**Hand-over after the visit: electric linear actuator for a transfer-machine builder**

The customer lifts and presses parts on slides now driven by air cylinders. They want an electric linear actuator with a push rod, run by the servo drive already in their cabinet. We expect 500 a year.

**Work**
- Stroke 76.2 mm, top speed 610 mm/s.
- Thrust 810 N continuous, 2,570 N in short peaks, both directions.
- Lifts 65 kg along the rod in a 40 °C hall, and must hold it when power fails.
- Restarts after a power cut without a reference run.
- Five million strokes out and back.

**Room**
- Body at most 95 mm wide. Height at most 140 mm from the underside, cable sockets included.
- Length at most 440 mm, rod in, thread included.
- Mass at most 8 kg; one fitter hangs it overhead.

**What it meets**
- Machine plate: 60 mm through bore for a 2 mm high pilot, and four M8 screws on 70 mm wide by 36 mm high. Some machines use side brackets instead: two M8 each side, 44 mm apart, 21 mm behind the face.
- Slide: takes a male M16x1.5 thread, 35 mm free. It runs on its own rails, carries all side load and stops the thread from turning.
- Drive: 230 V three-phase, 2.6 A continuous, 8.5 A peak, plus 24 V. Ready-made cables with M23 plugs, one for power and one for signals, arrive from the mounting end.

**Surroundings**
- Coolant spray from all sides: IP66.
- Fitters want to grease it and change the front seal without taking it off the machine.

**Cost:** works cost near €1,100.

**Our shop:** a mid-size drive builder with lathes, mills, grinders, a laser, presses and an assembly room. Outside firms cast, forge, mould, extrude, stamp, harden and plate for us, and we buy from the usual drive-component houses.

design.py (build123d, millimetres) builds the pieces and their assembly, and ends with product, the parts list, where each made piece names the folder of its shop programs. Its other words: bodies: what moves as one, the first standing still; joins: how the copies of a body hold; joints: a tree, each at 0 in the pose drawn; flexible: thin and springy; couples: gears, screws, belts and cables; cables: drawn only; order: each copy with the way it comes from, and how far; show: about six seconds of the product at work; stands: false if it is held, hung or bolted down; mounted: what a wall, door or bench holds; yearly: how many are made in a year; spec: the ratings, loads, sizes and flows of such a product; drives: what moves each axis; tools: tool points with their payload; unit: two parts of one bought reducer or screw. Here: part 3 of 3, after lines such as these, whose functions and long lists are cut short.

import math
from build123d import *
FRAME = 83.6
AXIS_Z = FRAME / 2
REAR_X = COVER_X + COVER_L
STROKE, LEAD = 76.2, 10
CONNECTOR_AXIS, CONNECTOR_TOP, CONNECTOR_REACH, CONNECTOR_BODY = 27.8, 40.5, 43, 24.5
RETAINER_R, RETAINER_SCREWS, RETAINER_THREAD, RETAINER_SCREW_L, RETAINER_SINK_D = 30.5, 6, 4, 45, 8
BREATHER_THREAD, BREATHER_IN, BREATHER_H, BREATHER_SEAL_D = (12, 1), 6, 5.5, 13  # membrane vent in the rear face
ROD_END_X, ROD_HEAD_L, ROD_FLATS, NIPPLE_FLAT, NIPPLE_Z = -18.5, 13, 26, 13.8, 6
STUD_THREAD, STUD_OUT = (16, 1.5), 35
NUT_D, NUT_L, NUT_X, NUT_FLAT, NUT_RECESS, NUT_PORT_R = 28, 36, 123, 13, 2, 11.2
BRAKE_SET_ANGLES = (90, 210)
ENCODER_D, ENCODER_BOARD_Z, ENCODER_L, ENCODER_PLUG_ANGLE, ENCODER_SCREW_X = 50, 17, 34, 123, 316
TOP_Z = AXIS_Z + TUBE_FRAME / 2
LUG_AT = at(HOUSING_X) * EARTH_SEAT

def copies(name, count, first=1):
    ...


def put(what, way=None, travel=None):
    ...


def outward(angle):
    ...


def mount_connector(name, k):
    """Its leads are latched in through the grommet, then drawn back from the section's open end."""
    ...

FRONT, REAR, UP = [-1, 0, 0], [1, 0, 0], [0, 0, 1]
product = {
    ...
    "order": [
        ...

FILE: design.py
        # The motor is wired and tested on the bench, through the housing's open end; the guard then shuts the leads in.
        {"group": "motor", "steps": [
            put("Motor housing-1"), put(["Stator core-1", "Stator winding-1", *copies("End insulator", 2)], REAR, 141), put("Thermal switch-1", REAR, 50),
            *[put(part, list(Plane(LUG_AT).z_dir), 45) for part in ("Earth lug-1", "Earth washer-1", "Earth screw-1")],
            *mount_connector("Power connector-1", 0), put("@guard", REAR, 50), put("@head", FRONT, 35)]},
        {"group": "pilot", "steps": [put("Pilot ring-1"), put("Rod bush-1", REAR, 25), put("Wiper-1", FRONT, 15), put("Pilot seal-1", REAR, 25)]},
        {"group": "plate", "steps": [put("Encoder plate-1"), put(copies("Clinch nut", 2), REAR, 10)]},
        {"group": "encoder", "steps": [
            put(["Encoder body-1", "Encoder shaft-1", "Encoder board-1", "Encoder cap-1"]), put("Encoder flexure-1", FRONT, 15), put(copies("Flexure screw", 2), FRONT, 15)]},
        {"group": "cover", "steps": [put("Rear cover-1"), put("Breather seal-1", REAR, 10), put("Breather-1", REAR, 15), *mount_connector("Feedback connector-1", 1)]},
        put("Bearing block-1"),
        put("Dowel-2", FRONT, 20), put("Dowel-3", REAR, 20), put("Block seal-1", FRONT, 15), put("Block seal-2", REAR, 15),
        # The socket's two leads are fed through the bush with both ends of the block open, and then latched into the brake plug.
        put("Cable bush-1", FRONT, 75), put("Joint socket-1", FRONT, 25),
        put(["Main bearing outer-1", "Main bearing inner-1"], FRONT, 45),
        put("Bearing retainer-1", FRONT, 25), put(copies("Retainer screw", RETAINER_SCREWS), REAR, 65),
        put("@rotor", FRONT, 60), put("Hub lock nut-1", REAR, 40),
        put("@rod", FRONT, 276), put("Screw lock nut-1", REAR, 85),
        # The front bearing is 0.5 larger than the magnets' band: it runs in the stator's bore until the head's seat takes it, and comes out the same way.
        put("@motor", FRONT, 221), put(copies("Tie bolt", 4), FRONT, 236),
        put("@pilot", FRONT, 50), put("Grease nipple-1", UP, 35), put("Stud-1", FRONT, 25),
        put("Brake key-1", outward(0), 45), put("Brake hub-1", REAR, 40),
        *[put(screw, outward(angle), 40) for screw, angle in zip(copies("Brake set screw", 2), BRAKE_SET_ANGLES)],
        # The brake goes on released, with 24 V on its socket, so that its disc floats onto the hub's teeth.
        put(["Brake body-1", "Brake disc-1"], REAR, 60), put(copies("Brake screw", 3), REAR, 65), put("Brake plug-1", REAR, 55),
        put(copies("Standoff", 3), REAR, 65), put("@plate", REAR, 20), put(copies("Plate screw", 3), REAR, 25),
        put("@encoder", REAR, 20), put(copies("Flexure screw", 2, 3), REAR, 45), put("Encoder screw-1", REAR, 40),
        put("Encoder plug-1", outward(ENCODER_PLUG_ANGLE), 30),
        put("@cover", REAR, 90), put(copies("Cover screw", 4), REAR, 115),
    ],
    "show": [{"move": {"stroke": STROKE}, "seconds": 1.8}, {"move": {"stroke": STROKE / 2}, "seconds": 1}, {"move": {"stroke": STROKE}, "seconds": 1}, {"move": {"stroke": 0}, "seconds": 1.8}],
    "stands": False,  # it is bolted to the machine by the face or the side holes of its head
    "mounted": ["Front head-1"],
    "spec": {"size": [REAR_X + BREATHER_H - ROD_END_X + STUD_OUT, FRAME, TOP_Z + CONNECTOR_TOP], "grams": 7700, "volts": 230, "watts": 270, "ip": 66,
             "mates": [["Stud-1", "M16x1.5"], ["Front head-1", "M8"]],
             "work": [{"drive": "motor", "by": "motor", "out": "stroke", "travel": STROKE, "newtons": 810, "rated": 1680}],
             "flows": [{"of": "grease", "bar": 5, "in": [ROD_END_X + NIPPLE_Z, 0, AXIS_Z + NIPPLE_FLAT + 5], "out": [NUT_X + 4, NUT_PORT_R, AXIS_Z], "bore": 1}],
             "loads": [*[{"on": "Stud-1", "newtons": 2570, "way": way, "at": [ROD_END_X - STUD_OUT, 0, AXIS_Z]} for way in (REAR, FRONT)], {"joint": "motor", "newton_metres": 5.2}]},
}
